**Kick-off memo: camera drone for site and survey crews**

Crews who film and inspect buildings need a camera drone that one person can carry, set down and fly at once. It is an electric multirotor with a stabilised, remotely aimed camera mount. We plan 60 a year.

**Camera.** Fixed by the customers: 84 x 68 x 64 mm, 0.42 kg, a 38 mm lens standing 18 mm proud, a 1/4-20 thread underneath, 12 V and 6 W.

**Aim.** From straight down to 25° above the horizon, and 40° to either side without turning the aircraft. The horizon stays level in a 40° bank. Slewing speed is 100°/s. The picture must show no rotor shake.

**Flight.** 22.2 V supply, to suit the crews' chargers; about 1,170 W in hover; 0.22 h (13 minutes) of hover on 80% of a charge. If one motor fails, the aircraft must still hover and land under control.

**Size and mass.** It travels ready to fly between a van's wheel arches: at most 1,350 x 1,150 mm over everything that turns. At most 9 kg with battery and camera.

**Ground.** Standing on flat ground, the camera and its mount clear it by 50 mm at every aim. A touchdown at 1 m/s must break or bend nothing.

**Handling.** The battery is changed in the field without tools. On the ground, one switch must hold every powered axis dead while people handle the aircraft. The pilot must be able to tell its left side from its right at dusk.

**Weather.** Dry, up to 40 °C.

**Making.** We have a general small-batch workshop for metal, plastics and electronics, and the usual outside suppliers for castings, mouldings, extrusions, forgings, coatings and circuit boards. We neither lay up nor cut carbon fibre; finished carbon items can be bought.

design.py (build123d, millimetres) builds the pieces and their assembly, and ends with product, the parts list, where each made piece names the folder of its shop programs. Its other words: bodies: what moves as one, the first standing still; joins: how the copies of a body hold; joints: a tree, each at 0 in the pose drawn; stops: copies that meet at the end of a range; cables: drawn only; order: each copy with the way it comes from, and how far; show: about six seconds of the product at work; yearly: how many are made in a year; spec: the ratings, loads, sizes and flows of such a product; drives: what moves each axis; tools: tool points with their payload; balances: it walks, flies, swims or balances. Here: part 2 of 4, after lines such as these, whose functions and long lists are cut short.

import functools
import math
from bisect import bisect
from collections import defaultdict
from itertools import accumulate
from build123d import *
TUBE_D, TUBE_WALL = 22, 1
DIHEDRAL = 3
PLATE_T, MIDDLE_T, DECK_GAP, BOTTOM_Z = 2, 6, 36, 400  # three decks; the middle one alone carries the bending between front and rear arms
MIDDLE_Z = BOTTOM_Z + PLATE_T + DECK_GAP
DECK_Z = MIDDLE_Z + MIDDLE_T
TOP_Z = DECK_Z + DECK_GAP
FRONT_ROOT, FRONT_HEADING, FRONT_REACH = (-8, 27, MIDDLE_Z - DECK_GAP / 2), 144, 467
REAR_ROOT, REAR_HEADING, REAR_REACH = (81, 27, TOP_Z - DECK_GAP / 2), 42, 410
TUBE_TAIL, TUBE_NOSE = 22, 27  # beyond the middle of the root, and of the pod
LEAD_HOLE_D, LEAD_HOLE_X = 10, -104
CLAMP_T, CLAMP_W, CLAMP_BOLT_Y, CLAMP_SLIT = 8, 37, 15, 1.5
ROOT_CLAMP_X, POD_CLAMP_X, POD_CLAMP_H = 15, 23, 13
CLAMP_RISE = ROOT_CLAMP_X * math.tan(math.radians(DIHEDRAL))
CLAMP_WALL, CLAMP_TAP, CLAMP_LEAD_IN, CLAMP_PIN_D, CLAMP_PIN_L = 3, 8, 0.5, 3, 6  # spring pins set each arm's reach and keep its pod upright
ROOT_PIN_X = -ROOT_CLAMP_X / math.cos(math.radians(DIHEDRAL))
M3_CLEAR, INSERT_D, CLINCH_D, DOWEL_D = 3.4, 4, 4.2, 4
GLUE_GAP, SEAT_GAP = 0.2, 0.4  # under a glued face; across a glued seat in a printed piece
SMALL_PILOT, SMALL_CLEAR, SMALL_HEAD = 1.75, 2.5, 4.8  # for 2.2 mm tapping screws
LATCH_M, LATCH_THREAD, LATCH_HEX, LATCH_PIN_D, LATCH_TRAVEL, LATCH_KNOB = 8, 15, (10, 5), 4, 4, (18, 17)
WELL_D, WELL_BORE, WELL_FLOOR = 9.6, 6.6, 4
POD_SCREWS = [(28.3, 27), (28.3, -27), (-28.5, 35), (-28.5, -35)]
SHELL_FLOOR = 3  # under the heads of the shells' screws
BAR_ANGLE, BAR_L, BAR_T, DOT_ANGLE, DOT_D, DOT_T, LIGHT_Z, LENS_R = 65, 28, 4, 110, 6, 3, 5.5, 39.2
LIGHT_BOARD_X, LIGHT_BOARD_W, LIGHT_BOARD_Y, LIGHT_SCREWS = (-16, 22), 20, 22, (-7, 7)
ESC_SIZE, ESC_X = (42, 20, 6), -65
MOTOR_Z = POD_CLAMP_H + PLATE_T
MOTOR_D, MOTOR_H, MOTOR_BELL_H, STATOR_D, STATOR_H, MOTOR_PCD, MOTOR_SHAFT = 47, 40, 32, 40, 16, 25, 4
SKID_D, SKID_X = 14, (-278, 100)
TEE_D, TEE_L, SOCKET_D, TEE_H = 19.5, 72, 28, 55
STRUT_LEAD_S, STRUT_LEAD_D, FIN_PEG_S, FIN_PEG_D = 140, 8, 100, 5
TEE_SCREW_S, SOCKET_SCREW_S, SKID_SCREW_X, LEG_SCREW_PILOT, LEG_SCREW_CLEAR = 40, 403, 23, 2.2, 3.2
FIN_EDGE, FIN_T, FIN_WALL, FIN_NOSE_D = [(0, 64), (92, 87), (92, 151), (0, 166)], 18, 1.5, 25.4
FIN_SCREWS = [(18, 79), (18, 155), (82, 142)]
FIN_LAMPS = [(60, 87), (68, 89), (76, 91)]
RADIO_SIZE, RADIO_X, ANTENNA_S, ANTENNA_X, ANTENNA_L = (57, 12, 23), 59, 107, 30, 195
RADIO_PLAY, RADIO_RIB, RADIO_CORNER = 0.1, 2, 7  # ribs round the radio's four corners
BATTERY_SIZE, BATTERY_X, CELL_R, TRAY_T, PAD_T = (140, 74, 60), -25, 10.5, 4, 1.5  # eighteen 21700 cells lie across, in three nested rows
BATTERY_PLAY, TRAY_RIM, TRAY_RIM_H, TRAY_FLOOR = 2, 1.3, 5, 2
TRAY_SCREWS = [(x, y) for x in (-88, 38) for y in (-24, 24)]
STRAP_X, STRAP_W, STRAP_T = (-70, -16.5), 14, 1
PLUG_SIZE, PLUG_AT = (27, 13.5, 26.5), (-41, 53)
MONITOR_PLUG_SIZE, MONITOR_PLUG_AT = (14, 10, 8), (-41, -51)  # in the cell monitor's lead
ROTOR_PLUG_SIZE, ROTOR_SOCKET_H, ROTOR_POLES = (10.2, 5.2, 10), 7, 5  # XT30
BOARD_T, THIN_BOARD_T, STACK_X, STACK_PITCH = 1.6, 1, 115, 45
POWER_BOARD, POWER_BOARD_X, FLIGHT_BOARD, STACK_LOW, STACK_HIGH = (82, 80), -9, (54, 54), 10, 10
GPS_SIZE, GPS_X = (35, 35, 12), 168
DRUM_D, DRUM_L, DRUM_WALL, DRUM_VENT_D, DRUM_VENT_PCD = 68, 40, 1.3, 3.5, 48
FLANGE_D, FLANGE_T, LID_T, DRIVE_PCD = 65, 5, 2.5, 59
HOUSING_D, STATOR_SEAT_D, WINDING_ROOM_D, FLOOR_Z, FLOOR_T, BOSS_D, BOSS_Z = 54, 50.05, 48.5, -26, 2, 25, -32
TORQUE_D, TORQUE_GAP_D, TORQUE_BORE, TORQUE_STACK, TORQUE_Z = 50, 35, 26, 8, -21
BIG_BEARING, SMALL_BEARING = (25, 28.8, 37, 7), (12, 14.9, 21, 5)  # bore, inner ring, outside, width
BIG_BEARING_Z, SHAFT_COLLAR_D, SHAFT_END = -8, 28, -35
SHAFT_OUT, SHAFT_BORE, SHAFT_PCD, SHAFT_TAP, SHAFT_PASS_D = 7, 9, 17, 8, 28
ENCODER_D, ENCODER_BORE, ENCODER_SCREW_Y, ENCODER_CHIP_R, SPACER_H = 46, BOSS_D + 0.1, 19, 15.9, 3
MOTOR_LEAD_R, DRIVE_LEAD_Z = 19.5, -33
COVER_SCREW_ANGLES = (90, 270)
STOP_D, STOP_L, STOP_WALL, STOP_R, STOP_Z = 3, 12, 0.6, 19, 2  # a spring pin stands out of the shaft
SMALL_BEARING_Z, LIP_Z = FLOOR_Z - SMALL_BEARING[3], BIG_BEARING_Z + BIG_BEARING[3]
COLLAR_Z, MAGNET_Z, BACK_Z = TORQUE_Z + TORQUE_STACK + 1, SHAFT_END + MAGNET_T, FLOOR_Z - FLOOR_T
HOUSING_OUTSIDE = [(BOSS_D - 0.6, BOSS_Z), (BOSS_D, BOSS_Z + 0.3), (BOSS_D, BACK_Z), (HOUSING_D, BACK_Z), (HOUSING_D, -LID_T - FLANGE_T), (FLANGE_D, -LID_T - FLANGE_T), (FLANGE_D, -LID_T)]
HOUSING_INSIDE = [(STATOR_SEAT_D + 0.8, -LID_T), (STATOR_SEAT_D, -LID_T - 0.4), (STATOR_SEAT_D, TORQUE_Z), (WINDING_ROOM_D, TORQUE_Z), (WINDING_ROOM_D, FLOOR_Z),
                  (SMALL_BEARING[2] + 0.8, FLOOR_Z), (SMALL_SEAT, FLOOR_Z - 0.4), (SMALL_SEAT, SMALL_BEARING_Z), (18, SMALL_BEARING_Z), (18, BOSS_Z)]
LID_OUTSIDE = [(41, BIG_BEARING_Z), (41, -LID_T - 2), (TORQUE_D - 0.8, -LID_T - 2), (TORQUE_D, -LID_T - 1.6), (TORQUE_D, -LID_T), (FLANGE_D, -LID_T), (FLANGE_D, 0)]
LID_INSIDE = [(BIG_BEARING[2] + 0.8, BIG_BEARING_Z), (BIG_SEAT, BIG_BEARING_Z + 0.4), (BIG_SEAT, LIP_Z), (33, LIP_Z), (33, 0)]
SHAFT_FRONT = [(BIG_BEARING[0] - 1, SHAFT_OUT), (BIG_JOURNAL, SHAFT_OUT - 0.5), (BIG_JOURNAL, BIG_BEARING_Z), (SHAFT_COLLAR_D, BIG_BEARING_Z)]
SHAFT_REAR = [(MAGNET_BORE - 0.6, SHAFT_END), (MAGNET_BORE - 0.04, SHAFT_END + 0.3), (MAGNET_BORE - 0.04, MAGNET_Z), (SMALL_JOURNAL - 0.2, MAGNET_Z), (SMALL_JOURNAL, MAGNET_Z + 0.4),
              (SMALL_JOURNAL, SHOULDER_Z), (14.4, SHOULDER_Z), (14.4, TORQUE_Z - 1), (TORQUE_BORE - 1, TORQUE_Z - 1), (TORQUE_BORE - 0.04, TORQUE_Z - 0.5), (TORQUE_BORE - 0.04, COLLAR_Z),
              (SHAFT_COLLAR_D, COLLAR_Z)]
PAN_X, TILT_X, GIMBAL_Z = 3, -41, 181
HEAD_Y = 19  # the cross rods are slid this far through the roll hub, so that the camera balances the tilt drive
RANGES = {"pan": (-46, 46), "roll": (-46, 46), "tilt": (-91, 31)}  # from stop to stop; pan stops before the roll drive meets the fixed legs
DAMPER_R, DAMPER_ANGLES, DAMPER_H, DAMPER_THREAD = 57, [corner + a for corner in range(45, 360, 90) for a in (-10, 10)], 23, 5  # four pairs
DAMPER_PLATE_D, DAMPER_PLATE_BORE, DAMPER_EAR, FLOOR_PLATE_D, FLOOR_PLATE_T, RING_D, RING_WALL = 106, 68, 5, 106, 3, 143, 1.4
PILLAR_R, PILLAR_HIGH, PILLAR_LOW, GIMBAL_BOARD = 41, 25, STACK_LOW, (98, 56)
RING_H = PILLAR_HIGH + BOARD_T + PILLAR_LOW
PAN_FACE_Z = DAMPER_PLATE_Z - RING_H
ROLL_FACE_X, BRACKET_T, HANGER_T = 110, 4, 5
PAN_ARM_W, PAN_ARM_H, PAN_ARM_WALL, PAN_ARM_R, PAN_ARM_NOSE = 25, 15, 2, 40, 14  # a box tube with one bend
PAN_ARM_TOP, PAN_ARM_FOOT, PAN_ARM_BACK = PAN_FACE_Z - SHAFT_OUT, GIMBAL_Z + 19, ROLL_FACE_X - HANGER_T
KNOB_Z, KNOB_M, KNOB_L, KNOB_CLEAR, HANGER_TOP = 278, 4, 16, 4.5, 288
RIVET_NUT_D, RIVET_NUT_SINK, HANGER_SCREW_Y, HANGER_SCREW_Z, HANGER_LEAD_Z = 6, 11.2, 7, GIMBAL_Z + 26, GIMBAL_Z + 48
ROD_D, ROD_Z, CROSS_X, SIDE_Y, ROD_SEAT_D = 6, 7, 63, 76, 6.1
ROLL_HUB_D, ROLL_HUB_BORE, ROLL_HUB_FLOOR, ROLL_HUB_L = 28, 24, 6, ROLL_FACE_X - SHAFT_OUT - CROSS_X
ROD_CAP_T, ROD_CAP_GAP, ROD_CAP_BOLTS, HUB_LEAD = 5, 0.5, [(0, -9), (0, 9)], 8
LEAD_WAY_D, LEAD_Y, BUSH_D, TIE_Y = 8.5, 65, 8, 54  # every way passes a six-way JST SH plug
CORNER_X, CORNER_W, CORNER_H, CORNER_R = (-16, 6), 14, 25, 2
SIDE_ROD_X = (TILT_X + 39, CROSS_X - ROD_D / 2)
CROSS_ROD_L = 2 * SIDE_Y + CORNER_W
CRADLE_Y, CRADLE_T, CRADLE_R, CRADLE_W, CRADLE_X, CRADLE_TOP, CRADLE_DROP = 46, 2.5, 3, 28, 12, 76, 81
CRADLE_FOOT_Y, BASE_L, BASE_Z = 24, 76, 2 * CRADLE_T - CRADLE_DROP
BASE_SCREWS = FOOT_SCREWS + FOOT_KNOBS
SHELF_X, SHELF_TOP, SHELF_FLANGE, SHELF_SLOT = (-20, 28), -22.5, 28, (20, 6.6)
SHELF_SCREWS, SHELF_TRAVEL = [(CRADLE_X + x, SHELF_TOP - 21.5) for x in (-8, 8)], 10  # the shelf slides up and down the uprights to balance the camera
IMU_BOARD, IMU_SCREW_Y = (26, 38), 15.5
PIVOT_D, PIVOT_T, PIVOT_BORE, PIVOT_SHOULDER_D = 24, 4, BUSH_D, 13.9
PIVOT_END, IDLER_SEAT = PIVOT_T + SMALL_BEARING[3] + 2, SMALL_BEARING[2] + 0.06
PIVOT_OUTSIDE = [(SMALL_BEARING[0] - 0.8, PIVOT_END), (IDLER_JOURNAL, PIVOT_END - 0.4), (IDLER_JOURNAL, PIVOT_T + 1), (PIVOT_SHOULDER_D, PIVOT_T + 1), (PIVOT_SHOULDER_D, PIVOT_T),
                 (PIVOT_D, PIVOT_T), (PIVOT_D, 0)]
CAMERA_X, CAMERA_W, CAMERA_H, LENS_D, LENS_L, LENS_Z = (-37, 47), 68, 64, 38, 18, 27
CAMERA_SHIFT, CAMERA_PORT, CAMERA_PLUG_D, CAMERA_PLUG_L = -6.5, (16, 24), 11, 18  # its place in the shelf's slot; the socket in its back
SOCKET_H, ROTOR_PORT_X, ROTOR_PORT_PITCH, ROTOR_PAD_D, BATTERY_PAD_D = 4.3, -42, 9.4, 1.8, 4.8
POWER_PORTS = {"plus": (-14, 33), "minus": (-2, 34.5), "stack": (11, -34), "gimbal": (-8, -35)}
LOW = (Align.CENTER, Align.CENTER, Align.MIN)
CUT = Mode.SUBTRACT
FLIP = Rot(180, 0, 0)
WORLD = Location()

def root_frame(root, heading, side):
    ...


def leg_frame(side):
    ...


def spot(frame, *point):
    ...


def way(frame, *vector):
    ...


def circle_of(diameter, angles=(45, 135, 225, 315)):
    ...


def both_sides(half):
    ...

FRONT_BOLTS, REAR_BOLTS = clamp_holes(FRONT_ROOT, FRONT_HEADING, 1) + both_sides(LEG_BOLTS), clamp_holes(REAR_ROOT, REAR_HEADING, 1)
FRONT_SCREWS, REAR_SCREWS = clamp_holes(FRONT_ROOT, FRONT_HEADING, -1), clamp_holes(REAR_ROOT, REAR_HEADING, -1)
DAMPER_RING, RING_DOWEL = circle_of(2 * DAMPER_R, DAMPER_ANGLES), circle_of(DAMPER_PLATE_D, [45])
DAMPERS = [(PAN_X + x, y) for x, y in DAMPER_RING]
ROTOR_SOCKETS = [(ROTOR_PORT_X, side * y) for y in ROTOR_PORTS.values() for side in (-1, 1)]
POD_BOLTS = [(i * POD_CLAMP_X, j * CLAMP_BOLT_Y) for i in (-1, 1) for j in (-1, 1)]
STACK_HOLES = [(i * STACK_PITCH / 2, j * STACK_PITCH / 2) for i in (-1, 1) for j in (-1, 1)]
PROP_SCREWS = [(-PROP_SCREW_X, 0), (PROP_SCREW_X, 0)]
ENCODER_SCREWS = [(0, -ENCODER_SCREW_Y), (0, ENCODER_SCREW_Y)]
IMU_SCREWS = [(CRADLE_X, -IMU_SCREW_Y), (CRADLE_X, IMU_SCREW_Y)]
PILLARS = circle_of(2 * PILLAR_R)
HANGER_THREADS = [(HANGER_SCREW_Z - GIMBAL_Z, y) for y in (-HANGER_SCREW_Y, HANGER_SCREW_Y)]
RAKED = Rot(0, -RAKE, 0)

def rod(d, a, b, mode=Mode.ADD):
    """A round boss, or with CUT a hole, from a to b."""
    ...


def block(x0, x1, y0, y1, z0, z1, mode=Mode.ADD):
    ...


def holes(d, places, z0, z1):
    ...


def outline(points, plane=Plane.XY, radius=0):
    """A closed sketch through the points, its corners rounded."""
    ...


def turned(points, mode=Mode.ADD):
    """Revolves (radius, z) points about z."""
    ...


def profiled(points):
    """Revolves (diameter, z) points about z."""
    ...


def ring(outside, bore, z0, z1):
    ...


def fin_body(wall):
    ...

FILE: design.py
@functools.cache
def fin_case():
    low, high = FIN_EDGE[0][1], FIN_EDGE[-1][1]
    long, tall = RADIO_SIZE[0] + 2 * RADIO_PLAY, RADIO_SIZE[2] + 2 * RADIO_PLAY
    with BuildPart() as case:
        add(fin_body(0))
        add(fin_body(FIN_WALL), mode=CUT)
        rod(FIN_NOSE_D, (0, 0, low - 0.5), (0, 0, high + 0.5))
        holes(TUBE_D, [(0, 0)], low - 1, high + 1)
        rod(13, (0, 0, STRUT_LEAD_S), (FIN_NOSE_D, 0, STRUT_LEAD_S), CUT)
        for x, s in FIN_SCREWS:
            rod(7.4, (x, 1 - FIN_T / 2, s), (x, FIN_T / 2 - 1, s))
        for side in (-1, 1):  # pads that hold the radio
            block(RADIO_X - 20, RADIO_X + 20, side * RADIO_SIZE[1] / 2, side * (FIN_T / 2 - 1), ANTENNA_S - 6, ANTENNA_S + 6)
        with BuildSketch(Plane.XZ):
            with Locations((RADIO_X, ANTENNA_S)):
                Rectangle(long + 2 * RADIO_RIB, tall + 2 * RADIO_RIB)
                for size in ((long, tall), (long - 2 * RADIO_CORNER, 2 * tall), (2 * long, tall - 2 * RADIO_CORNER)):
                    Rectangle(*size, mode=CUT)
        extrude(amount=FIN_T / 2 - 1.2, both=True)
        rod(6.5, (RADIO_X + 25, 0, ANTENNA_S), (100, 0, ANTENNA_S), CUT)  # SMA socket
    return case.part


def make_fin_shell():
    with BuildPart() as shell:
        add(fin_case())
        split(bisect_by=Plane.XZ, keep=Keep.TOP)
        for x, s in FIN_SCREWS:
            rod(SMALL_PILOT, (x, 0, s), (x, -7.4, s), CUT)
        for x, s in FIN_LAMPS:
            rod(5.3, (x, 0, s), (x, -FIN_T, s), CUT)
        rod(FIN_PEG_D - 0.2, (0, 3 - TUBE_D / 2, FIN_PEG_S), (0, -1 - TUBE_D / 2, FIN_PEG_S))  # keys the fin to the strut
    return shell.part


def make_fin_lid():
    with BuildPart() as lid:
        add(fin_case())
        split(bisect_by=Plane.XZ, keep=Keep.BOTTOM)
        for x, s in FIN_SCREWS:
            rod(SMALL_CLEAR, (x, 0, s), (x, SHELL_FLOOR, s), CUT)
            rod(SMALL_HEAD, (x, SHELL_FLOOR, s), (x, FIN_T, s), CUT)
    return lid.part


# ---- gimbal drive, the same on all three axes
def make_drive_housing():
    with BuildPart() as housing:
        profiled(HOUSING_OUTSIDE + HOUSING_INSIDE)
        holes(3, circle_of(DRIVE_PCD), -LID_T - FLANGE_T, -LID_T)
        holes(SMALL_CLEAR, circle_of(DRIVE_PCD, COVER_SCREW_ANGLES), -LID_T - FLANGE_T, -LID_T)
        holes(2, ENCODER_SCREWS, BACK_Z, FLOOR_Z)
        holes(BUSH_D, [(MOTOR_LEAD_R, 0)], BACK_Z, FLOOR_Z)
    return housing.part


def make_drive_lid():
    with BuildPart() as lid:
        profiled(LID_OUTSIDE + LID_INSIDE[::-1])
        drive_holes(-LID_T, 0)
    return lid.part


def make_drive_shaft():
    with BuildPart() as shaft:
        profiled([(SHAFT_BORE, SHAFT_OUT), *SHAFT_FRONT, *SHAFT_REAR[::-1], (SHAFT_BORE, SHAFT_END)])
        holes(3, circle_of(SHAFT_PCD), SHAFT_OUT - SHAFT_TAP, SHAFT_OUT)
        holes(2.5, circle_of(SHAFT_PCD), SHAFT_OUT - SHAFT_TAP - 1.5, SHAFT_OUT)
        rod(STOP_D, (0, 0, STOP_Z), (STOP_R, 0, STOP_Z), CUT)  # drilled H12, for a spring pin to ISO 8752
    return shaft.part


def drive_holes(z0, z1):
    """The holes of whatever carries a drive."""
    holes(M3_CLEAR, circle_of(DRIVE_PCD), z0, z1)
    holes(SMALL_CLEAR, circle_of(DRIVE_PCD, COVER_SCREW_ANGLES), z0, z1)


def stop_sector(axis):
    """The way of a drive's shaft through its carrier, with the sector whose ends the stop pin meets."""
    low, high = RANGES[axis]
    with BuildSketch() as sector:
        Polygon((0, 0), *circle_of(4 * STOP_R, (low, (low + high) / 2, high)), align=None)
        for angle in (low, high):
            Rectangle(2 * STOP_R, STOP_D, rotation=angle, align=(Align.MIN, Align.CENTER))
        Circle(STOP_R + 1, mode=Mode.INTERSECT)
        Circle(SHAFT_PASS_D / 2)
    return sector.sketch


def make_drive_cover():
    r, inside, seat = DRUM_D / 2, DRUM_WALL - DRUM_L, -LID_T - FLANGE_T
    with BuildPart() as cover:
        turned([(r, -0.3), (r, 1.5 - DRUM_L), (r - 1.5, -DRUM_L), (9, -DRUM_L), (8, -DRUM_L - 2), (3.5, -DRUM_L - 2), (3.5, -DRUM_L - 0.5), (0, -DRUM_L - 0.5), (0, inside),
                (r - DRUM_WALL - 1, inside), (r - DRUM_WALL, inside + 1), (r - DRUM_WALL, -0.3)])
        for angle in COVER_SCREW_ANGLES:
            with Locations(Rot(0, 0, angle) * Pos(HOUSING_D / 2 + 0.3, 0, seat)):
                Box(5.8, 6, 8, align=(Align.MIN, Align.CENTER, Align.MAX))
        holes(SMALL_PILOT, circle_of(DRIVE_PCD, COVER_SCREW_ANGLES), seat - 8, seat)
        for z in (-9, -19):
            add(ring(DRUM_D + 1, DRUM_D - 0.8, z - 1.5, z), mode=CUT)
        holes(DRUM_VENT_D, circle_of(DRUM_VENT_PCD), -DRUM_L, inside)
        with BuildSketch(Plane.YZ.offset(r - 3)):
            with Locations((0, DRIVE_LEAD_Z)):
                RectangleRounded(9, 10, 2)  # way of the leads
        extrude(amount=4, mode=CUT)
    return cover.part


# ---- gimbal
def make_damper_plate():
    with BuildPart() as plate:
        with BuildSketch():
            Circle(DAMPER_PLATE_D / 2)
            for pair in zip(DAMPER_RING[::2], DAMPER_RING[1::2]):  # an ear for each pair of dampers
                add(offset(outline([(0, 0), *pair]), DAMPER_EAR, mode=Mode.PRIVATE))
            Circle(DAMPER_PLATE_BORE / 2, mode=CUT)
        extrude(amount=PLATE_T)
        holes(M3_CLEAR, DAMPER_RING + PILLARS, 0, PLATE_T)
        holes(DOWEL_D, RING_DOWEL, 0, PLATE_T)
    return plate.part


def make_floor_plate():
    with BuildPart() as plate:
        Cylinder(FLOOR_PLATE_D / 2, FLOOR_PLATE_T, align=LOW)
        holes(M3_CLEAR, circle_of(DRIVE_PCD) + PILLARS, 0, FLOOR_PLATE_T)
        extrude(stop_sector("pan"), FLOOR_PLATE_T, mode=CUT)
        holes(15, circle_of(2 * PILLAR_R, [45 + a for a in range(0, 360, 30) if a % 90]), 0, FLOOR_PLATE_T)
    return plate.part


def make_ring_cover():
    r, w, mouth = RING_D / 2, RING_WALL, GIMBAL_BOARD[0] / 2 + 1
    with BuildPart() as cover:
        with BuildSketch(Plane.XZ) as wall:
            Polygon((mouth, 0), (r, 0), (r, RING_H - 4), (DAMPER_PLATE_D / 2, RING_H), (mouth, RING_H), (mouth, RING_H - w), (DAMPER_PLATE_D / 2, RING_H - w),
                    (r - w, RING_H - 3.8 - w), (r - w, w), (mouth, w), align=None)
            inner = [v.center() for v in wall.vertices().group_by(Axis.X)[-2]]
            fillet(wall.vertices().group_by(Axis.X)[-1], 7)
            fillet([v for v in wall.vertices() if v.center() in inner], 7 - w)
        revolve(axis=Axis.Z)
        add(ring(FLOOR_PLATE_D + 3.4, FLOOR_PLATE_D + 0.4, -PLATE_T, 0))  # centres it on the floor plate
        for x, y in DAMPER_RING:  # wells lead screw and driver up to each damper
            rod(WELL_BORE + 2, (x, y, w / 2), (x, y, RING_H - w))
        holes(WELL_BORE, DAMPER_RING, -PLATE_T, RING_H)
        for x, y in RING_DOWEL:
            rod(DOWEL_D - 0.3, (x, y, RING_H - 1), (x, y, RING_H + PLATE_T))
    return cover.part


def make_pan_arm():  # about the pan shaft's face; the head's leads run inside
    back, foot, middle = PAN_ARM_BACK - PAN_X, PAN_ARM_FOOT - PAN_ARM_TOP, PAN_ARM_H / 2
    with BuildPart() as arm:
        with BuildLine(Plane.XZ):
            FilletPolyline((-PAN_ARM_NOSE, -middle), (back - middle, -middle), (back - middle, foot), radius=PAN_ARM_R)
        with BuildSketch(Plane.YZ.offset(-PAN_ARM_NOSE)):
            with Locations((0, -middle)):
                Rectangle(PAN_ARM_W, PAN_ARM_H)
                Rectangle(PAN_ARM_W - 2 * PAN_ARM_WALL, PAN_ARM_H - 2 * PAN_ARM_WALL, mode=CUT)
        sweep()
        for d, at, along in pan_arm_holes():
            rod(d, at, Vector(at) + Vector(along) * middle, CUT)
    return arm.part


def pan_arm_holes():
    """Diameter, mouth and direction of each hole in one wall. Opposite each screw is a way for it and its driver."""
    back, screws = PAN_ARM_BACK - PAN_X, [(y, HANGER_SCREW_Z - PAN_ARM_TOP) for y in (-HANGER_SCREW_Y, HANGER_SCREW_Y)]
    return [(BUSH_D, (0, 0, 0), (0, 0, -1)), (BUSH_D, (back, 0, HANGER_LEAD_Z - PAN_ARM_TOP), (-1, 0, 0)), (RIVET_NUT_D, (back, 0, KNOB_Z - PAN_ARM_TOP), (-1, 0, 0)),
            *[(M3_CLEAR, (*p, 0), (0, 0, -1)) for p in circle_of(SHAFT_PCD)], *[(WELL_BORE, (*p, -PAN_ARM_H), (0, 0, 1)) for p in circle_of(SHAFT_PCD)],
            *[(M3_CLEAR, (back, *p), (-1, 0, 0)) for p in screws], *[(WELL_BORE, (back - PAN_ARM_H, *p), (1, 0, 0)) for p in screws]]


def make_hanger():  # about the roll axis, +x upward
    top = HANGER_TOP - GIMBAL_Z
    with BuildPart() as hanger:
        with BuildSketch():
            Circle(DRUM_D / 2)
            with Locations((top / 2, 0)):
                RectangleRounded(top, PAN_ARM_W, 4)
            with Locations((HANGER_LEAD_Z - GIMBAL_Z + 13, 0)):
                SlotCenterToCenter(26, 12, mode=CUT)  # way of the leads
        extrude(amount=HANGER_T)
        extrude(stop_sector("roll"), HANGER_T, mode=CUT)
        drive_holes(0, HANGER_T)
        with Locations((KNOB_Z - GIMBAL_Z, 0, HANGER_T)):  # centres on the head of the pan arm's rivet nut
            CounterSinkHole(KNOB_CLEAR / 2, RIVET_NUT_SINK / 2, counter_sink_angle=90)
        holes(3, HANGER_THREADS, 0, HANGER_T)
    return hanger.part


def make_roll_hub():  # the cross rods lie in half-round seats in its end
    with BuildPart() as hub:
        add(ring(ROLL_HUB_D, SHAFT_BORE, 0, ROLL_HUB_L))
        holes(ROLL_HUB_BORE, [(0, 0)], ROLL_HUB_FLOOR, ROLL_HUB_L)
        holes(M3_CLEAR, circle_of(SHAFT_PCD), 0, ROLL_HUB_FLOOR)
        holes(3, ROD_CAP_BOLTS, 0, ROLL_HUB_FLOOR)
        for d, x, z in ((ROD_D, -ROD_Z, ROLL_HUB_L), (ROD_D, ROD_Z, ROLL_HUB_L), (BUSH_D, 0, ROLL_HUB_L - HUB_LEAD)):
            rod(d, (x, -ROLL_HUB_D, z), (x, ROLL_HUB_D, z), CUT)
    return hub.part


def make_rod_cap():  # squeezes the cross rods into the hub's seats
    with BuildPart() as cap:
        Cylinder(ROLL_HUB_D / 2, ROD_CAP_T, align=LOW)
        holes(M3_CLEAR, ROD_CAP_BOLTS, 0, ROD_CAP_T)
        for x in (-ROD_Z, ROD_Z):
            rod(ROD_D, (x, -ROLL_HUB_D, -ROD_CAP_GAP), (x, ROLL_HUB_D, -ROD_CAP_GAP), CUT)
    return cap.part


def make_cross_rod():  # solid, since the overhanging head twists the pair at each touchdown
    with BuildPart() as bar:
        Cylinder(ROD_D / 2, CROSS_ROD_L, align=LOW)
    return bar.part


def make_side_rod():
    return ring(ROD_D, ROD_D - 2 * TUBE_WALL, 0, SIDE_ROD_X[1] - SIDE_ROD_X[0])


def make_corner_block():  # about the crossing of the rods' lines
    with BuildPart() as corner:
        with BuildSketch():
            with Locations((sum(CORNER_X) / 2, 0)):
                RectangleRounded(CORNER_X[1] - CORNER_X[0], CORNER_W, CORNER_R)
        extrude(amount=CORNER_H / 2, both=True)
        for z in (-ROD_Z, ROD_Z):
            rod(ROD_SEAT_D, (CORNER_X[0], 0, z), (0, 0, z), CUT)
            rod(ROD_SEAT_D, (0, -CORNER_W / 2, z), (0, CORNER_W / 2, z), CUT)
    return corner.part


def side_bracket(eye_d, thick, rods_z, lead_z):
    """An eye on the tilt axis, with a block toward +x that takes two side rods."""
    start, rods_x = DRUM_D / 2 + 2, SIDE_ROD_X[0] - TILT_X
    with BuildPart() as bracket:
        block(start, rods_x + 13, -CORNER_H / 2, CORNER_H / 2, min(0, rods_z - CORNER_W / 2), max(thick, rods_z + CORNER_W / 2))
        fillet(bracket.edges().filter_by(Axis.Z).group_by(Axis.X)[-1], 2)
        block(0, start, -CORNER_H / 2, CORNER_H / 2, 0, thick)
        Cylinder(eye_d / 2, thick, align=LOW)
        for y in (-ROD_Z, ROD_Z):
            rod(ROD_D + SEAT_GAP, (rods_x, y, rods_z), (rods_x + 13, y, rods_z), CUT)
        rod(LEAD_WAY_D, (start, 0, lead_z), (rods_x + 13, 0, lead_z), CUT)
    return bracket.part


def make_tilt_bracket():
    with BuildPart() as bracket:
        add(side_bracket(DRUM_D, BRACKET_T, CRADLE_Y + SHAFT_OUT - SIDE_Y, DRIVE_LEAD_Z + 2))
        extrude(stop_sector("tilt"), BRACKET_T, mode=CUT)
        drive_holes(0, BRACKET_T)
    return bracket.part


def make_idler_bracket():
    with BuildPart() as bracket:
        add(side_bracket(CORNER_H + 4, SMALL_BEARING[3] + 2, SIDE_Y - CRADLE_Y - PIVOT_T - 1, LEAD_Y - CRADLE_Y - PIVOT_T - 1))
        turned([(0, 0), (IDLER_SEAT / 2 + 0.4, 0), (IDLER_SEAT / 2, 0.4), (IDLER_SEAT / 2, SMALL_BEARING[3]), (0, SMALL_BEARING[3])], CUT)
        holes(SMALL_BEARING[2] - 3, [(0, 0)], 0, 10)
    return bracket.part


def make_idler_pivot():
    with BuildPart() as pivot:
        profiled([(PIVOT_BORE, PIVOT_END), *PIVOT_OUTSIDE, (PIVOT_BORE, 0)])
        holes(3, circle_of(SHAFT_PCD), 0, PIVOT_T)
    return pivot.part


def cradle_upright():
    """A slotted upright down to its bend, about the tilt axis."""
    x0, x1, foot = CRADLE_X - CRADLE_W / 2, CRADLE_X + CRADLE_W / 2, CRADLE_T + CRADLE_R - CRADLE_DROP
    with BuildSketch() as upright:
        Polygon((x0, foot), (x1, foot), (x1, CRADLE_TOP - 8), (x1 + 26, CRADLE_TOP - 8), (x1 + 26, CRADLE_TOP), (x0, CRADLE_TOP), align=None)
        fillet(upright.vertices().filter_by_position(Axis.Y, 0, CRADLE_TOP), 3)
        Circle(14)
        with Locations((CRADLE_X, CRADLE_TOP - 33)):
            RectangleRounded(11, 52, 3, mode=CUT)
        with Locations(*circle_of(SHAFT_PCD)):
            Circle(M3_CLEAR / 2, mode=CUT)
        Circle(BUSH_D / 2, mode=CUT)
        with Locations(*SHELF_SCREWS):
            SlotCenterToCenter(SHELF_TRAVEL, M3_CLEAR, rotation=90, mode=CUT)
    return upright.sketch


def make_upright_right():
    with BuildPart() as upright:
        with BuildSketch(Plane.YZ.offset(CRADLE_X)):
            for inset, mode in ((0, Mode.ADD), (CRADLE_T, CUT)):
                RectangleRounded(2 * (CRADLE_Y - inset), 2 * (CRADLE_DROP - inset), CRADLE_R + CRADLE_T - inset, mode=mode)
            with Locations((CRADLE_FOOT_Y, CRADLE_T + CRADLE_R - CRADLE_DROP)):
                Rectangle(CRADLE_Y, CRADLE_DROP, align=(Align.MIN, Align.MAX), mode=Mode.INTERSECT)
        extrude(amount=CRADLE_W / 2, both=True)
        extrude(Plane.XZ.offset(-CRADLE_Y) * cradle_upright(), CRADLE_T, dir=(0, -1, 0))
        holes(M3_CLEAR, BASE_SCREWS, -CRADLE_DROP, CRADLE_T - CRADLE_DROP)
    return upright.part


def make_upright_left():
    with BuildPart() as upright:
        add(make_upright_right().mirror(Plane.XZ))
    return upright.part


def make_cradle_base():
    with BuildPart() as base:
        with BuildSketch():
            with Locations((CRADLE_X, 0)):
                RectangleRounded(CRADLE_W, BASE_L, 2)
        extrude(amount=CRADLE_T)
        holes(3, BASE_SCREWS, 0, CRADLE_T)
        holes(2, IMU_SCREWS, 0, CRADLE_T)
    return base.part


def make_camera_shelf():  # a channel between the uprights, about the tilt axis
    (x0, x1), half = SHELF_X, CRADLE_Y - CRADLE_T
    with BuildPart() as shelf:
        with BuildSketch(Plane.YZ.offset(x0)):
            with Locations((0, SHELF_TOP - SHELF_FLANGE)):
                for inset, mode in ((0, Mode.ADD), (CRADLE_T, CUT)):
                    RectangleRounded(2 * (half - inset), 2 * (SHELF_FLANGE - inset), CRADLE_R + CRADLE_T - inset, mode=mode)
                Rectangle(2 * CRADLE_Y, CRADLE_DROP, align=(Align.CENTER, Align.MAX), mode=CUT)
        extrude(amount=x1 - x0)
        with BuildSketch(Plane.XY.offset(SHELF_TOP)):
            SlotCenterToCenter(*SHELF_SLOT)  # the 1/4-20 screw slides here to balance the camera
        extrude(amount=-CRADLE_T, mode=CUT)
        for x, z in SHELF_SCREWS:
            rod(CLINCH_D, (x, -half, z), (x, half, z), CUT)
    return shelf.part


# ---- circuit boards, bare
def square_board(size, thick, hole_d, places, centre=(0, 0)):
    with BuildPart() as board:
        with BuildSketch():
            with Locations(centre):
                RectangleRounded(*size, 2)
        extrude(amount=thick)
        holes(hole_d, places, 0, thick)
    return board.part


def make_power_board():
    with BuildPart() as board:
        add(square_board(POWER_BOARD, BOARD_T, 3.2, STACK_HOLES, (POWER_BOARD_X, 0)))
        holes(BATTERY_PAD_D, [POWER_PORTS["plus"], POWER_PORTS["minus"]], 0, BOARD_T)
        holes(ROTOR_PAD_D, [(x + pole * ROTOR_POLES / 2, y) for x, y in ROTOR_SOCKETS for pole in (-1, 1)], 0, BOARD_T)
    return board.part


def make_flight_board():
    return square_board(FLIGHT_BOARD, BOARD_T, 3.2, STACK_HOLES)


def make_light_board():
    return square_board((LIGHT_BOARD_X[1] - LIGHT_BOARD_X[0], LIGHT_BOARD_W), THIN_BOARD_T, 2.7, [(x, 0) for x in LIGHT_SCREWS], (sum(LIGHT_BOARD_X) / 2, 0))


def make_inertial_board():
    return square_board(IMU_BOARD, THIN_BOARD_T, 2.2, [(0, -IMU_SCREW_Y), (0, IMU_SCREW_Y)])


def make_gimbal_board():
    with BuildPart() as board:
        add(ring(*GIMBAL_BOARD, 0, BOARD_T))
        holes(3.2, PILLARS, 0, BOARD_T)
    return board.part


def make_encoder_board():
    with BuildPart() as board:
        add(ring(ENCODER_D, ENCODER_BORE, 0, THIN_BOARD_T))
        holes(2.2, ENCODER_SCREWS, 0, THIN_BOARD_T)
    return board.part


# ---- bought units
def make_motor_base():
    with BuildPart() as base:
        Cylinder(STATOR_D / 2, 4.5, align=LOW)
        holes(13, circle_of(STATOR_D), 0, 4.5)
        Cylinder(8, MOTOR_BELL_H - 3, align=LOW)
        holes(3, circle_of(MOTOR_PCD, range(0, 360, 90)), 0, 4.5)
        turned([(0, 0), (4.5, 0), (4.5, 6), (3.5, 6), (3.5, MOTOR_BELL_H - 7), (4.5, MOTOR_BELL_H - 7), (4.5, MOTOR_BELL_H), (0, MOTOR_BELL_H)], CUT)
    return base.part


def make_motor_bearings():
    with BuildPart() as pair:
        for z in (2, MOTOR_BELL_H - 7):
            add(ring(9, MOTOR_SHAFT + 0.06, z, z + 4))
    return pair.part


def make_motor_windings():
    with BuildPart() as stator:
        with Locations((0, 0, MOTOR_BELL_H / 2 + 1)):
            Cylinder(STATOR_D / 2, STATOR_H)
            Cylinder(STATOR_D / 2 - 1, STATOR_H + 7)
            Cylinder(8, MOTOR_H, mode=CUT)
            with PolarLocations(STATOR_D * 0.42, 12):
                Box(STATOR_D * 0.3, 1.6, MOTOR_H, mode=CUT)
    return stator.part


def make_motor_bell():
    r, shaft, top = MOTOR_D / 2, MOTOR_SHAFT / 2, MOTOR_BELL_H
    with BuildPart() as bell:
        turned([(0, 0.5), (3, 0.5), (3, 1.9), (shaft, 1.9), (shaft, top - 2.9), (3, top - 2.9), (3, top - 2), (STATOR_D / 2 + 0.3, top - 2), (STATOR_D / 2 + 0.3, 6), (r, 6), (r, top - 1), (r - 1, top),
                (9, top), (9, MOTOR_H), (shaft, MOTOR_H), (shaft, MOTOR_H + 9.5), (shaft - 0.5, MOTOR_H + 10), (0, MOTOR_H + 10)])
        holes(9, circle_of(30, range(0, 360, 60)), top - 2, top)
        holes(3, PROP_SCREWS, MOTOR_H - 7, MOTOR_H)
    return bell.part


def case(size, radius):
    """A unit in a plain case, standing on z = 0."""
    with BuildPart() as unit:
        Box(*size, align=LOW)
        fillet(unit.edges().filter_by(Axis.X), radius)
    return unit.part


def make_battery():
    with BuildPart() as pack:
        Box(*BATTERY_SIZE, align=LOW)
        fillet(pack.edges().filter_by(Axis.Y), CELL_R)
        fillet(pack.faces().filter_by(Axis.Y).edges(), 3)
    return pack.part


def rotor_connector(inset, z0, z1, mode=Mode.ADD):
    """An XT30 shell; one end is bevelled, so that it mates one way only."""
    long, wide = ROTOR_PLUG_SIZE[0] / 2 - inset, ROTOR_PLUG_SIZE[1] / 2 - inset
    extrude(outline(both_sides([(-long, wide - 1.2), (1.2 - long, wide), (long, wide)]), Plane.XY.offset(z0)), z1 - z0, mode=mode)


def make_rotor_socket():
    with BuildPart() as socket:
        rotor_connector(0, 0, ROTOR_SOCKET_H)
        rotor_connector(0.6, ROTOR_SOCKET_H, ROTOR_SOCKET_H + 5)
        for x in (-ROTOR_POLES / 2, ROTOR_POLES / 2):
            rod(ROTOR_PAD_D - 0.2, (x, 0, 0), (x, 0, -3))
    return socket.part


def make_rotor_plug():
    with BuildPart() as plug:
        rotor_connector(0, 0, ROTOR_PLUG_SIZE[2])
        rotor_connector(0.6, 0, 5, CUT)
    return plug.part


def make_latch_body():
    with BuildPart() as body:
        profiled([(0, -LATCH_THREAD), (LATCH_M - 1.2, -LATCH_THREAD), (LATCH_M, 0.6 - LATCH_THREAD), (LATCH_M, 0), (0, 0)])
        add(thin_nut(LATCH_PIN_D, *LATCH_HEX))
        holes(LATCH_PIN_D + 0.06, [(0, 0)], -LATCH_THREAD, LATCH_HEX[1])
    return body.part


def make_latch_pin():  # with its knob; the spring is inside the unit
    (d, high), low, tip = LATCH_KNOB, LATCH_HEX[1] + 0.3, -LATCH_THREAD - LATCH_TRAVEL
    with BuildPart() as pin:
        profiled([(0, tip), (LATCH_PIN_D - 0.6, tip), (LATCH_PIN_D, tip + 0.3), (LATCH_PIN_D, low), (0, low)])
        with BuildSketch(Plane.XZ):
            with BuildLine():
                neck = Spline((0.31 * d, low), (0.47 * d, low + 0.55 * high), tangents=((-0.1, 1), (1, 0.9)))
                rim = ThreePointArc(neck @ 1, (d / 2, low + 0.65 * high), (0.465 * d, low + 0.76 * high))
                crown = Spline(rim @ 1, (0, low + high), tangents=((-0.6, 0.5), (-1, 0)))
                Polyline(crown @ 1, (0, low), neck @ 0)
            make_face()
        revolve(axis=Axis.Z)
    return pin.part


def make_strap():
    _, width, height = BATTERY_SIZE
    tall = height + PAD_T + TRAY_T - STRAP_T - 0.5
    with BuildPart() as strap:
        with BuildSketch(Plane.YZ):
            with Locations((0, height - tall / 2)):
                RectangleRounded(width + 2 * STRAP_T, tall + 2 * STRAP_T, STRAP_T)
                Rectangle(width, tall, mode=CUT)
        extrude(amount=STRAP_W / 2, both=True)
    return strap.part


def make_radio():
    with BuildPart() as radio:
        Box(*RADIO_SIZE)
        rod(6.35, (0, 0, 0), (FIN_EDGE[1][0] - RADIO_X + 6, 0, 0))  # SMA, 1/4-36
    return radio.part

def make_antenna():
    with BuildPart() as whip:
        turned([(0, -7), (4.5, -7), (5.5, -6), (5.5, 20), (3.6, 114), (2.8, 117), (2.2, ANTENNA_L - 1), (1.4, ANTENNA_L), (0, ANTENNA_L)])
    with BuildPart() as antenna:
        with Locations((ANTENNA_X, 0, 0)):
            add(whip.part)
        rod(12.5, (0, 0, 0), (18, 0, 0))
        rod(8, (18, 0, 0), (ANTENNA_X, 0, 0))
        rod(6.35, (0, 0, 0), (7, 0, 0), CUT)
    return antenna.part


def make_lamp():
    with BuildPart() as lamp:
        Cylinder(2.5, 8.6, align=LOW)
        fillet(lamp.edges().sort_by(Axis.Z)[-1], 2.4)
        Cylinder(2.9, 1, align=LOW)
        block(-1.5, 1.5, -0.25, 0.25, -4, 0)
    return lamp.part


def make_arming_switch():
    with BuildPart() as switch:
        turned([(0, -12), (4.75, -12), (4.75, -2), (3.5, -2), (3.5, 3), (2, 3), (2, 6), (0, 6)])
        block(-3, 3, -0.3, 0.3, -16, -12)
    return switch.part


def thin_nut(d, flats, height):
    with BuildPart() as nut:
        with BuildSketch():
            RegularPolygon(flats / 2, 6, major_radius=False)
            Circle(d / 2, mode=CUT)
        extrude(amount=height)
    return nut.part


def bush(d, length, slit=0.3):
    """With a slit it opens round leads whose plugs have gone through the bare hole."""
    with BuildPart() as part:
        profiled([(d - 1.2, -length), (d - 0.5, -length), (d - 0.06, 0.4 - length), (d - 0.06, 0), (d + 1.6, 0), (d + 1.6, 0.6), (d - 0.2, 0.6), (d - 1.2, 0)])
        if slit:
            block(-slit / 2, slit / 2, 0, d, -length, 0.6, CUT)
    return part.part


def make_damper():
    with BuildPart() as damper:
        Cylinder(5, DAMPER_H, align=LOW)
        with Locations((0, 0, DAMPER_H / 2)):
            Sphere(8.5)
        rod(3, (0, 0, -DAMPER_THREAD), (0, 0, 0))
        holes(3, [(0, 0)], DAMPER_H - DAMPER_THREAD, DAMPER_H)
    return damper.part


def make_cable_tie():  # as drawn tight round the cross rods and the leads between them
    with BuildPart() as tie:
        with BuildSketch(Plane.XZ):
            SlotCenterToCenter(2 * ROD_Z, ROD_D + 2, rotation=90)
            with Locations((ROD_D / 2 + 2, 0)):
                Rectangle(3.5, 4.5)
            SlotCenterToCenter(2 * ROD_Z, ROD_D, rotation=90, mode=CUT)
        extrude(amount=1.25, both=True)
    return tie.part


def make_torque_stator():
    with BuildPart() as stack:
        add(ring(TORQUE_D, TORQUE_GAP_D, 0, TORQUE_STACK))
        with PolarLocations(TORQUE_GAP_D / 2, 18):
            Box(2.4, 1.2, TORQUE_STACK, align=LOW, mode=CUT)
    return stack.part


def make_torque_windings():
    with BuildPart() as windings:
        for z, end in ((-4, -4), (TORQUE_STACK, TORQUE_STACK + 4)):
            add(ring(TORQUE_D - 3.2, TORQUE_GAP_D + 2.6, z, z + 4))
            with Locations((0, 0, end)):
                with PolarLocations(21, 18):
                    Box(7, 0.8, 6, mode=CUT)
    return windings.part


def make_torque_rotor():
    with BuildPart() as rotor:
        add(ring(TORQUE_GAP_D - 1.2, TORQUE_BORE, -1, TORQUE_STACK + 1))
        with PolarLocations(TORQUE_GAP_D / 2 - 0.6, 20):
            Box(4, 0.5, 3 * TORQUE_STACK, mode=CUT)
    return rotor.part


def inner_ring(size):
    return ring(size[1], size[0], 0, size[3])


def outer_ring(size):
    with BuildPart() as outer:
        add(ring(size[2], size[1] + 0.1, 0, size[3]))
        chamfer(outer.edges().filter_by(GeomType.CIRCLE).group_by(SortBy.RADIUS)[-1], 0.3)
    return outer.part


def make_camera():  # about its 1/4-20 tripod thread
    (front, back), half = CAMERA_X, CAMERA_W / 2
    with BuildPart() as camera:
        block(front, back, -half, half, 0, CAMERA_H)
        chamfer(camera.edges().filter_by(Axis.Y).group_by(Axis.Z)[-1].sort_by(Axis.X)[0], 7)
        fillet(camera.edges(), 2.5)
        for d, x in ((LENS_D + 8, 3), (LENS_D - 3, LENS_L - 6)):
            rod(d, (front, 0, LENS_Z), (front - x, 0, LENS_Z))
        rod(LENS_D, (front - LENS_L + 6, 0, LENS_Z), (front - LENS_L, 0, LENS_Z))
        rod(LENS_D - 6, (front - LENS_L + 2, 0, LENS_Z), (front - LENS_L, 0, LENS_Z), CUT)
        for k in range(8):  # cooling ribs
            block(front + 12 + 5 * k, front + 14 + 5 * k, 8 - half, half - 8, CAMERA_H - 1.5, CAMERA_H, CUT)
        block(back - 28, back - 8, -10, 10, CAMERA_H, CAMERA_H + 4)  # accessory shoe
        block(back - 1, back, 6 - half, -6, 14, CAMERA_H - 14, CUT)  # card door
        rod(CAMERA_PLUG_D - 3, (back, *CAMERA_PORT), (back - 6, *CAMERA_PORT), CUT)
        for side in (-1, 1):  # side panels
            block(front + 9, front + 29, side * (half - 1), side * half, 22, CAMERA_H - 10, CUT)
        holes(6.35, [(0, 0)], 0, 7)
    return camera.part


def make_camera_plug():  # its lead leaves toward +y
    with BuildPart() as plug:
        rod(CAMERA_PLUG_D - 3, (-6, 0, 0), (0, 0, 0))
        rod(CAMERA_PLUG_D, (0, 0, 0), (CAMERA_PLUG_L, 0, 0))
        rod(6, (CAMERA_PLUG_L - 5, 0, 0), (CAMERA_PLUG_L - 5, CAMERA_PLUG_D, 0))
    return plug.part


# ---- fasteners
def screw(d, length, head, key=0):
    """head: its outline from the bearing face up; key: across the flats of its socket."""
    with BuildPart() as part:
        turned([(0, -length), (0.38 * d, -length), (d / 2, 0.12 * d - length), (d / 2, 0), *head, (0, head[-1][1])])
        if key:
            with BuildSketch(Plane.XY.offset(head[-1][1])):
                RegularPolygon(key / 2, 6, major_radius=False)
            extrude(amount=-0.55 * head[-1][1], mode=CUT)
    return part.part


def button_screw(length):
    return screw(3, length, [(2.85, 0), (2.85, 0.3), (2.3, 1.05), (1.3, 1.65)], 2)


def cap_screw(length):
    return screw(3, length, [(2.75, 0), (2.75, 2.7), (2.5, 3)], 2.5)


def spring_pin(d, length):  # as squeezed in its hole; the slot lies in the line of the load
    with BuildPart() as pin:
        with Locations((0, 0, -length / 2)):
            Cylinder(d / 2, length)
            chamfer(pin.edges().filter_by(GeomType.CIRCLE), 0.6, 0.5 * STOP_WALL)
            Cylinder(d / 2 - STOP_WALL, length, mode=CUT)
        with Locations((0, -d / 2, -length / 2)):
            Box(0.36, d, length, mode=CUT)
    return pin.part


def pan_screw(length):
    return screw(2, length, [(2, 0), (2, 0.7), (1.2, 1.6)], 1.3)


def tapping_screw(d, length):
    with BuildPart() as part:
        turned([(0, -length), (0.1 * d, -length), (d / 2, 0.8 * d - length), (d / 2, 0), (0.95 * d, 0), (0.95 * d, 0.48 * d), (0.63 * d, 0.83 * d), (0, 0.83 * d)])
        with Locations((0, 0, 0.83 * d)):
            Box(d, 0.2 * d, 0.8 * d, mode=CUT)
            Box(0.2 * d, d, 0.8 * d, mode=CUT)
    return part.part


def standoff(height, stud=0):
    with BuildPart() as part:
        with BuildSketch():
            RegularPolygon(2.75, 6, major_radius=False)
        extrude(amount=height)
        holes(3, [(0, 0)], height - 6 if stud else 0, height)
        if stud:
            rod(3, (0, 0, -stud), (0, 0, 0))
    return part.part


def make_lock_nut():
    with BuildPart() as nut:
        add(standoff(2.4))
        turned([(1.5, 2.4), (2.6, 2.4), (2.2, 4), (1.5, 4)])
    return nut.part


def make_rivet_nut():
    with BuildPart() as nut:
        profiled([(KNOB_M, -10), (RIVET_NUT_D - 0.8, -10), (RIVET_NUT_D, -9.6), (RIVET_NUT_D, 0), (9, 0), (9, 1), (4.7, 1), (4.7, -5.5), (KNOB_M, -5.5)])
    return nut.part


def make_clinch_nut():
    with BuildPart() as nut:
        turned([(1.5, -0.9), (CLINCH_D / 2, -0.9), (CLINCH_D / 2, 0), (3.15, 0), (3.15, 1.5), (1.5, 1.5)])
    return nut.part


# ---- where each copy goes, in the order of assembly
PLACES, BODIES = defaultdict(list), defaultdict(list, frame=[])
ORDER, JOINS, JOINTS, STOPS, DRIVES, CABLES = [], [], [], [], [], []
UP, DOWN = (0, 0, 1), (0, 0, -1)


def place(piece, frame, body="frame"):
    PLACES[piece].append(frame)
    BODIES[body].append(f"{piece}-{len(PLACES[piece])}")
    return BODIES[body][-1]


def step(steps, names, frame=WORLD, come=UP, travel=60):
    steps.append({"put": names, "from": way(frame, *come), "travel": travel})
    return names


def put(steps, piece, frame, come=UP, travel=60, body="frame"):
    """Places a copy, which comes from that side of its own frame."""
    return step(steps, [place(piece, frame, body)], frame, come, travel)[0]


def fasten(steps, piece, frame, points, z, sense=1, travel=20, body="frame"):
    """Fasteners that bear on the frame's plane at z, from above (1) or below (-1). Screws in metal threads get medium threadlocker."""
    return step(steps, [place(piece, frame * Pos(x, y, z) * (WORLD if sense > 0 else FLIP), body) for x, y in points], frame, (0, 0, sense), travel)


def group(steps, name):
    steps.append({"group": name, "steps": []})
    return steps[-1]["steps"]


def join(how, base, *others):
    JOINS.extend([other, base, how] for other in others)


def facing(origin, x_dir, z_dir):
    return Plane(origin, x_dir=x_dir, z_dir=z_dir).location


def fit_motor(steps, name, seat, phase):
    """A motor and its speed controller on their plate."""
    unit, foot = group(steps, name + " plate"), seat * Pos(0, 0, MOTOR_Z)
    plate = put(unit, "Motor plate", seat * Pos(0, 0, POD_CLAMP_H))
    fixed = [place(piece, foot * Rot(0, 0, 45)) for piece in ("Motor base", "Motor windings", "Motor bearings")]
    bell = place("Motor bell", foot * Rot(0, 0, phase), name)
    step(unit, fixed + [bell], seat)
    fasten(unit, "Screw M3x6", seat, circle_of(MOTOR_PCD), POD_CLAMP_H, -1)
    join("glue", plate, put(unit, "Speed controller", foot * Pos(ESC_X, 0, 0)))  # on heat-conducting tape
    step(steps, [f"@{name} plate"], seat)
    JOINTS.append({"name": name, "type": "hinge", "on": "frame", "moves": name, "at": spot(foot, 0, 0, 0), "axis": way(seat, *UP)})
    DRIVES.append({"joint": name, "by": [fixed[1], bell], "rated": 0.4, "peak": 0.6, "speed": 36000})


def fit_pod(steps, name, pod, tube_name, colour, phases):
    tube = put(steps, tube_name, pod)
    for seat in (pod, pod * FLIP):
        join("glue", tube, put(steps, "Arm bush", seat * Pos(LEAD_HOLE_X, 0, TUBE_D / 2)))
    for x in (-POD_CLAMP_X, POD_CLAMP_X):
        join("clamp", tube, put(steps, "Pod clamp", pod * Pos(x, 0, 0), (1, 0, 0)))  # all bolts across a slit take 0.6 N m
    join("press", tube, put(steps, "Clamp pin", pod * FLIP * Pos(-POD_CLAMP_X, 0, POD_CLAMP_H - 0.3)))
    for level, seat, phase in zip(("upper", "lower"), (pod, pod * FLIP), phases):
        fit_motor(steps, f"{name} {level} rotor", seat, phase)
    fasten(steps, "Bolt M3x35", pod, POD_BOLTS, MOTOR_Z, travel=90)
    fasten(steps, "Lock nut", pod, POD_BOLTS, -MOTOR_Z, -1, 60)
    put(steps, "Sleeve", pod, (-1, 0, 0), 460)
    for piece, side in (("Pod shell", 1), ("Pod lid", -1)):
        unit = group(steps, f"{name} {piece.lower()}")
        half = put(unit, piece, pod)
        for lens, angle, seat in ((colour + " light bar", BAR_ANGLE, Pos(0, 0, -BAR_T / 2)), ("Light dot", DOT_ANGLE, Pos(LENS_R - DOT_T, 0, 0) * Rot(0, 90, 0))):
            radial = pod * Rot(0, 0, side * angle)
            join("glue", half, *step(unit, [place(lens, radial * Pos(0, 0, z) * seat) for z in (-LIGHT_Z, LIGHT_Z)], radial, (1, 0, 0), 30))
        board = pod * facing((0, side * LIGHT_BOARD_Y, 0), (1, 0, 0), (0, side, 0))
        put(unit, "Light board", board, DOWN, 40)
        fasten(unit, "Tapping screw short", board, [(x, 0) for x in LIGHT_SCREWS], 0, -1, 40)
        step(steps, [f"@{name} {piece.lower()}"], pod, (0, side, 0))
    fasten(steps, "Tapping screw", pod * Plane.XZ.location, POD_SCREWS, SHELL_FLOOR, travel=50)
    return tube


def fit_arms(arms, screw, deck_t):
    """Two arms, each built aside with its pod and its two root clamps, and screwed to the deck under it before it is let go."""
    for name, root, pod, tube_name, colour, _, phases in arms:
        steps, along = group(ORDER, name + " arm"), root * Rot(0, -DIHEDRAL, 0)
        tube = fit_pod(steps, name, pod, tube_name, colour, phases)
        for turn in (WORLD, Rot(0, 180, 0)):
            join("clamp", tube, *step(steps, [place("Root clamp", root * turn * Pos(ROOT_CLAMP_X, 0, CLAMP_RISE))], pod, (-1, 0, 0)))
        join("press", tube, put(steps, "Clamp pin", along * Pos(ROOT_PIN_X, 0, TUBE_D / 2 + CLAMP_WALL)))
        join("glue", tube, put(steps, "Mouth bush", along * Pos(-TUBE_TAIL, 0, 0) * Rot(0, -90, 0)))
        step(ORDER, [f"@{name} arm"], travel=150)
        fasten(ORDER, screw, root, [(x, -CLAMP_BOLT_Y) for x in (-ROOT_CLAMP_X, ROOT_CLAMP_X)], -DECK_GAP / 2 - deck_t, -1)


def fit_leg(name, side, socket, radio):
    leg = leg_frame(side)
    raked, steps = leg * RAKED, group(ORDER, name)
    across = raked * facing((0, 0, 0), (1, 0, 0), (0, 1, 0))
    tee = put(steps, "Tee", leg)
    skid = put(steps, "Skid", leg, (-1, 0, 0), 150)
    strut = put(steps, "Strut", raked)
    join("glue", tee, skid, strut)
    join("glue", strut, put(steps, "Short bush", raked * Pos(TUBE_D / 2, 0, STRUT_LEAD_S) * Rot(0, 90, 0)))
    put(steps, "Leg screw", leg * facing((SKID_SCREW_X, TEE_D / 2, 0), (1, 0, 0), (0, 1, 0)))
    fasten(steps, "Leg screw", across, [(0, -TEE_SCREW_S)], SOCKET_D / 2)
    for x, turn in zip(SKID_X, (90, -90)):
        join("press", skid, put(steps, "Skid cap", leg * Pos(x, 0, 0) * Rot(0, turn, 0), DOWN))
    fin = group(steps, name + " fin")
    shell = put(fin, "Fin shell", raked)
    for colour, (x, s) in zip(("Yellow", "Green", "Red"), FIN_LAMPS):
        join("glue", shell, put(fin, colour + " lamp", raked * facing((x, -3, s), (1, 0, 0), (0, -1, 0)), DOWN))
    put(fin, radio, raked * Pos(RADIO_X, 0, ANTENNA_S), (0, 1, 0))
    step(steps, [f"@{name} fin"], across, DOWN)
    put(steps, "Fin lid", raked, (0, 1, 0))
    fasten(steps, "Tapping screw", across, [(x, -s) for x, s in FIN_SCREWS], SHELL_FLOOR)
    put(steps, "Antenna", raked * Pos(FIN_EDGE[1][0], 0, ANTENNA_S), (1, 0, 0))
    step(ORDER, ["@" + name], raked, DOWN, 100)
    join("glue", socket, strut)
    fasten(ORDER, "Leg screw", across, [(0, -SOCKET_SCREW_S)], SOCKET_D / 2)


def fit_bearing(steps, name, frame, on, moves, come=UP):
    return step(steps, [place(name + " outer ring", frame, on), place(name + " inner ring", frame, moves)], frame, come)


def fit_drive(steps, name, face, on, carrier):
    """One gimbal drive, built aside; its housing belongs to the body on, its shaft to the body name."""
    unit, stack = group(steps, name + " drive"), face * Pos(0, 0, TORQUE_Z)
    housing = put(unit, "Drive housing", face, body=on)
    rear = fit_bearing(unit, "Rear bearing", face * Pos(0, 0, SMALL_BEARING_Z), on, name)
    stator, _ = step(unit, [place("Gimbal stator", stack, on), place("Gimbal windings", stack, on)], face)
    join("glue", housing, put(unit, "Short bush", face * Pos(MOTOR_LEAD_R, 0, BACK_Z) * FLIP, body=on))
    spindle = group(unit, name + " shaft")
    shaft = put(spindle, "Drive shaft", face, body=name)
    rotor = put(spindle, "Gimbal rotor", stack, DOWN, body=name)
    shield = group(spindle, name + " lid")
    lid = put(shield, "Drive lid", face, body=on)
    front = fit_bearing(shield, "Output bearing", face * Pos(0, 0, BIG_BEARING_Z), on, name, DOWN)
    step(spindle, [f"@{name} lid"], face)
    pin = put(spindle, "Stop pin", face * Pos(STOP_R, 0, STOP_Z) * Rot(0, 90, 0), body=name)
    step(unit, [f"@{name} shaft"], face)
    fasten(unit, "Spacer", face, ENCODER_SCREWS, BACK_Z, -1, body=on)
    put(unit, "Encoder board", face * Pos(0, 0, BACK_Z - SPACER_H) * FLIP, body=on)  # centred on the boss; it comes off over the magnet
    fasten(unit, "Screw M2x6", face, ENCODER_SCREWS, BACK_Z - SPACER_H - THIN_BOARD_T, -1, body=on)
    magnet = put(unit, "Encoder magnet", face * Pos(0, 0, SHAFT_END), DOWN, body=name)
    join("press", housing, rear[0])
    join("press", lid, front[0])
    join("press", shaft, front[1], pin)
    join("glue", housing, stator)
    join("glue", shaft, magnet, rotor, rear[1])
    JOINTS.append({"name": name, "type": "hinge", "on": on, "moves": name, "at": spot(face, 0, 0, 0), "axis": way(face, *UP), "range": list(RANGES[name])})
    STOPS.extend({"joint": name, "at": end, "between": [pin, carrier]} for end in RANGES[name])
    DRIVES.append({"joint": name, "by": [stator, rotor], "rated": 0.25, "peak": 0.55, "speed": 120})


def mount_drive(steps, name, face, on, carrier, thick):
    """A drive with its cover on a bracket."""
    fit_drive(steps, name, face, on, carrier)
    step(steps, [f"@{name} drive"], face, DOWN)
    fasten(steps, "Screw M3x12", face, circle_of(DRIVE_PCD), thick, body=on)
    put(steps, "Drive cover", face, DOWN, body=on)
    fasten(steps, "Tapping screw long", face, circle_of(DRIVE_PCD, COVER_SCREW_ANGLES), thick, body=on)


def glaze(piece, panes, strip, end):
    """A part of the canopy, built aside with its panes and its strip."""
    unit = group(ORDER, "glazed " + piece.lower())
    shell = put(unit, piece, WORLD)
    join("glue", shell, *[put(unit, name + " pane", Pos(0, 0, GLUE_GAP / 2)) for name in panes], put(unit, strip, Pos(end * GLUE_GAP / 2, 0, GLUE_GAP)))
    return unit, shell


def arm(name, front, side, phases):
    """Name, root, pod, tube, colour of the light bars, sense of the upper rotor from above, angles of the two propellers."""
    root = root_frame(*((FRONT_ROOT, FRONT_HEADING) if front else (REAR_ROOT, REAR_HEADING)), side)
    pod = root * Rot(0, -DIHEDRAL, 0) * Pos(FRONT_REACH if front else REAR_REACH, 0, 0)
    return name, root, pod, "Front arm" if front else "Rear arm", "Blue" if side < 0 else "Green", side if front else -side, phases


ARMS = [arm("front left", True, -1, (-1.5, -3)), arm("front right", True, 1, (0, -3)), arm("rear left", False, -1, (4.5, 4.5)), arm("rear right", False, 1, (2, -6))]
PAN = Pos(PAN_X, 0, PAN_FACE_Z) * FLIP
ROLL = facing((ROLL_FACE_X, 0, GIMBAL_Z), UP, (-1, 0, 0))
CRADLE, RING, STACK = Pos(TILT_X, HEAD_Y, GIMBAL_Z), Pos(PAN_X, 0, 0), Pos(STACK_X, 0, TOP_Z + PLATE_T)
TILT = CRADLE * facing((0, -CRADLE_Y - SHAFT_OUT, 0), (1, 0, 0), (0, 1, 0))
IDLER = CRADLE * facing((0, CRADLE_Y, 0), (1, 0, 0), (0, 1, 0))
RODS, CAMERA = Pos(0, HEAD_Y, GIMBAL_Z), CRADLE * Pos(CAMERA_SHIFT, 0, SHELF_TOP)

# centre frame, arms and legs
join("press", put(ORDER, "Bottom plate", Pos(0, 0, BOTTOM_Z)), *fasten(ORDER, "Clinch nut", WORLD, DAMPERS, BOTTOM_Z + PLATE_T))
fit_arms(ARMS[:2], "Screw M3x8", PLATE_T)
sockets = [put(ORDER, "Leg socket " + hand, WORLD, travel=120) for hand in ("left", "right")]
middle_plate = put(ORDER, "Middle plate", Pos(0, 0, MIDDLE_Z), travel=100)
fasten(ORDER, "Screw M3x12", WORLD, FRONT_SCREWS, DECK_Z)
fasten(ORDER, "Bolt M3x50", WORLD, FRONT_BOLTS, DECK_Z, travel=70)
fasten(ORDER, "Lock nut", WORLD, FRONT_BOLTS, BOTTOM_Z, -1)
fit_arms(ARMS[2:], "Screw M3x12", MIDDLE_T)
deck = group(ORDER, "top deck")
top_plate = put(deck, "Top plate", Pos(0, 0, TOP_Z))
fasten(deck, "Standoff 10", STACK, STACK_HOLES, 0)
fasten(deck, "Screw M3x6", STACK, STACK_HOLES, -PLATE_T, -1)
step(ORDER, ["@top deck"], travel=100)
fasten(ORDER, "Screw M3x8", WORLD, REAR_SCREWS, TOP_Z + PLATE_T)
fasten(ORDER, "Bolt M3x50", WORLD, REAR_BOLTS, TOP_Z + PLATE_T, travel=70)
fasten(ORDER, "Lock nut", WORLD, REAR_BOLTS, MIDDLE_Z, -1)
tray = put(ORDER, "Battery tray", Pos(0, 0, DECK_Z), travel=100)
fasten(ORDER, "Screw M3x6", WORLD, TRAY_SCREWS, DECK_Z + TRAY_FLOOR)
join("glue", tray, put(ORDER, "Battery pad", Pos(BATTERY_X, 0, DECK_Z + TRAY_T), travel=100))
fit_leg("left leg", -1, sockets[0], "Video transmitter")
fit_leg("right leg", 1, sockets[1], "Telemetry radio")

# electronics; all soldering is done on the bench, where the power board also gets the leads of the battery socket
unit = group(ORDER, "power unit")
power_board = put(unit, "Power board", STACK * Pos(0, 0, STACK_LOW))
join("solder", power_board, *fasten(unit, "Rotor socket", STACK, ROTOR_SOCKETS, STACK_LOW + BOARD_T))
step(ORDER, ["@power unit"])
join("glue", tray, put(ORDER, "Battery socket", Pos(*PLUG_AT, DECK_Z + TRAY_T)))
join("glue", tray, put(ORDER, "Monitor socket", Pos(*MONITOR_PLUG_AT, DECK_Z + TRAY_T)))
fasten(ORDER, "Damping standoff", STACK, STACK_HOLES, STACK_LOW + BOARD_T)
fasten(ORDER, "Rotor plug", STACK, ROTOR_SOCKETS, STACK_LOW + BOARD_T + ROTOR_SOCKET_H)
put(ORDER, "Flight board", STACK * Pos(0, 0, STACK_LOW + BOARD_T + STACK_HIGH))
fasten(ORDER, "Screw M3x6", STACK, STACK_HOLES, STACK_LOW + STACK_HIGH + 2 * BOARD_T)
join("glue", top_plate, put(ORDER, "Satellite receiver", Pos(GPS_X, 0, TOP_Z + PLATE_T)))  # the receivers and the compass stick on foam tape
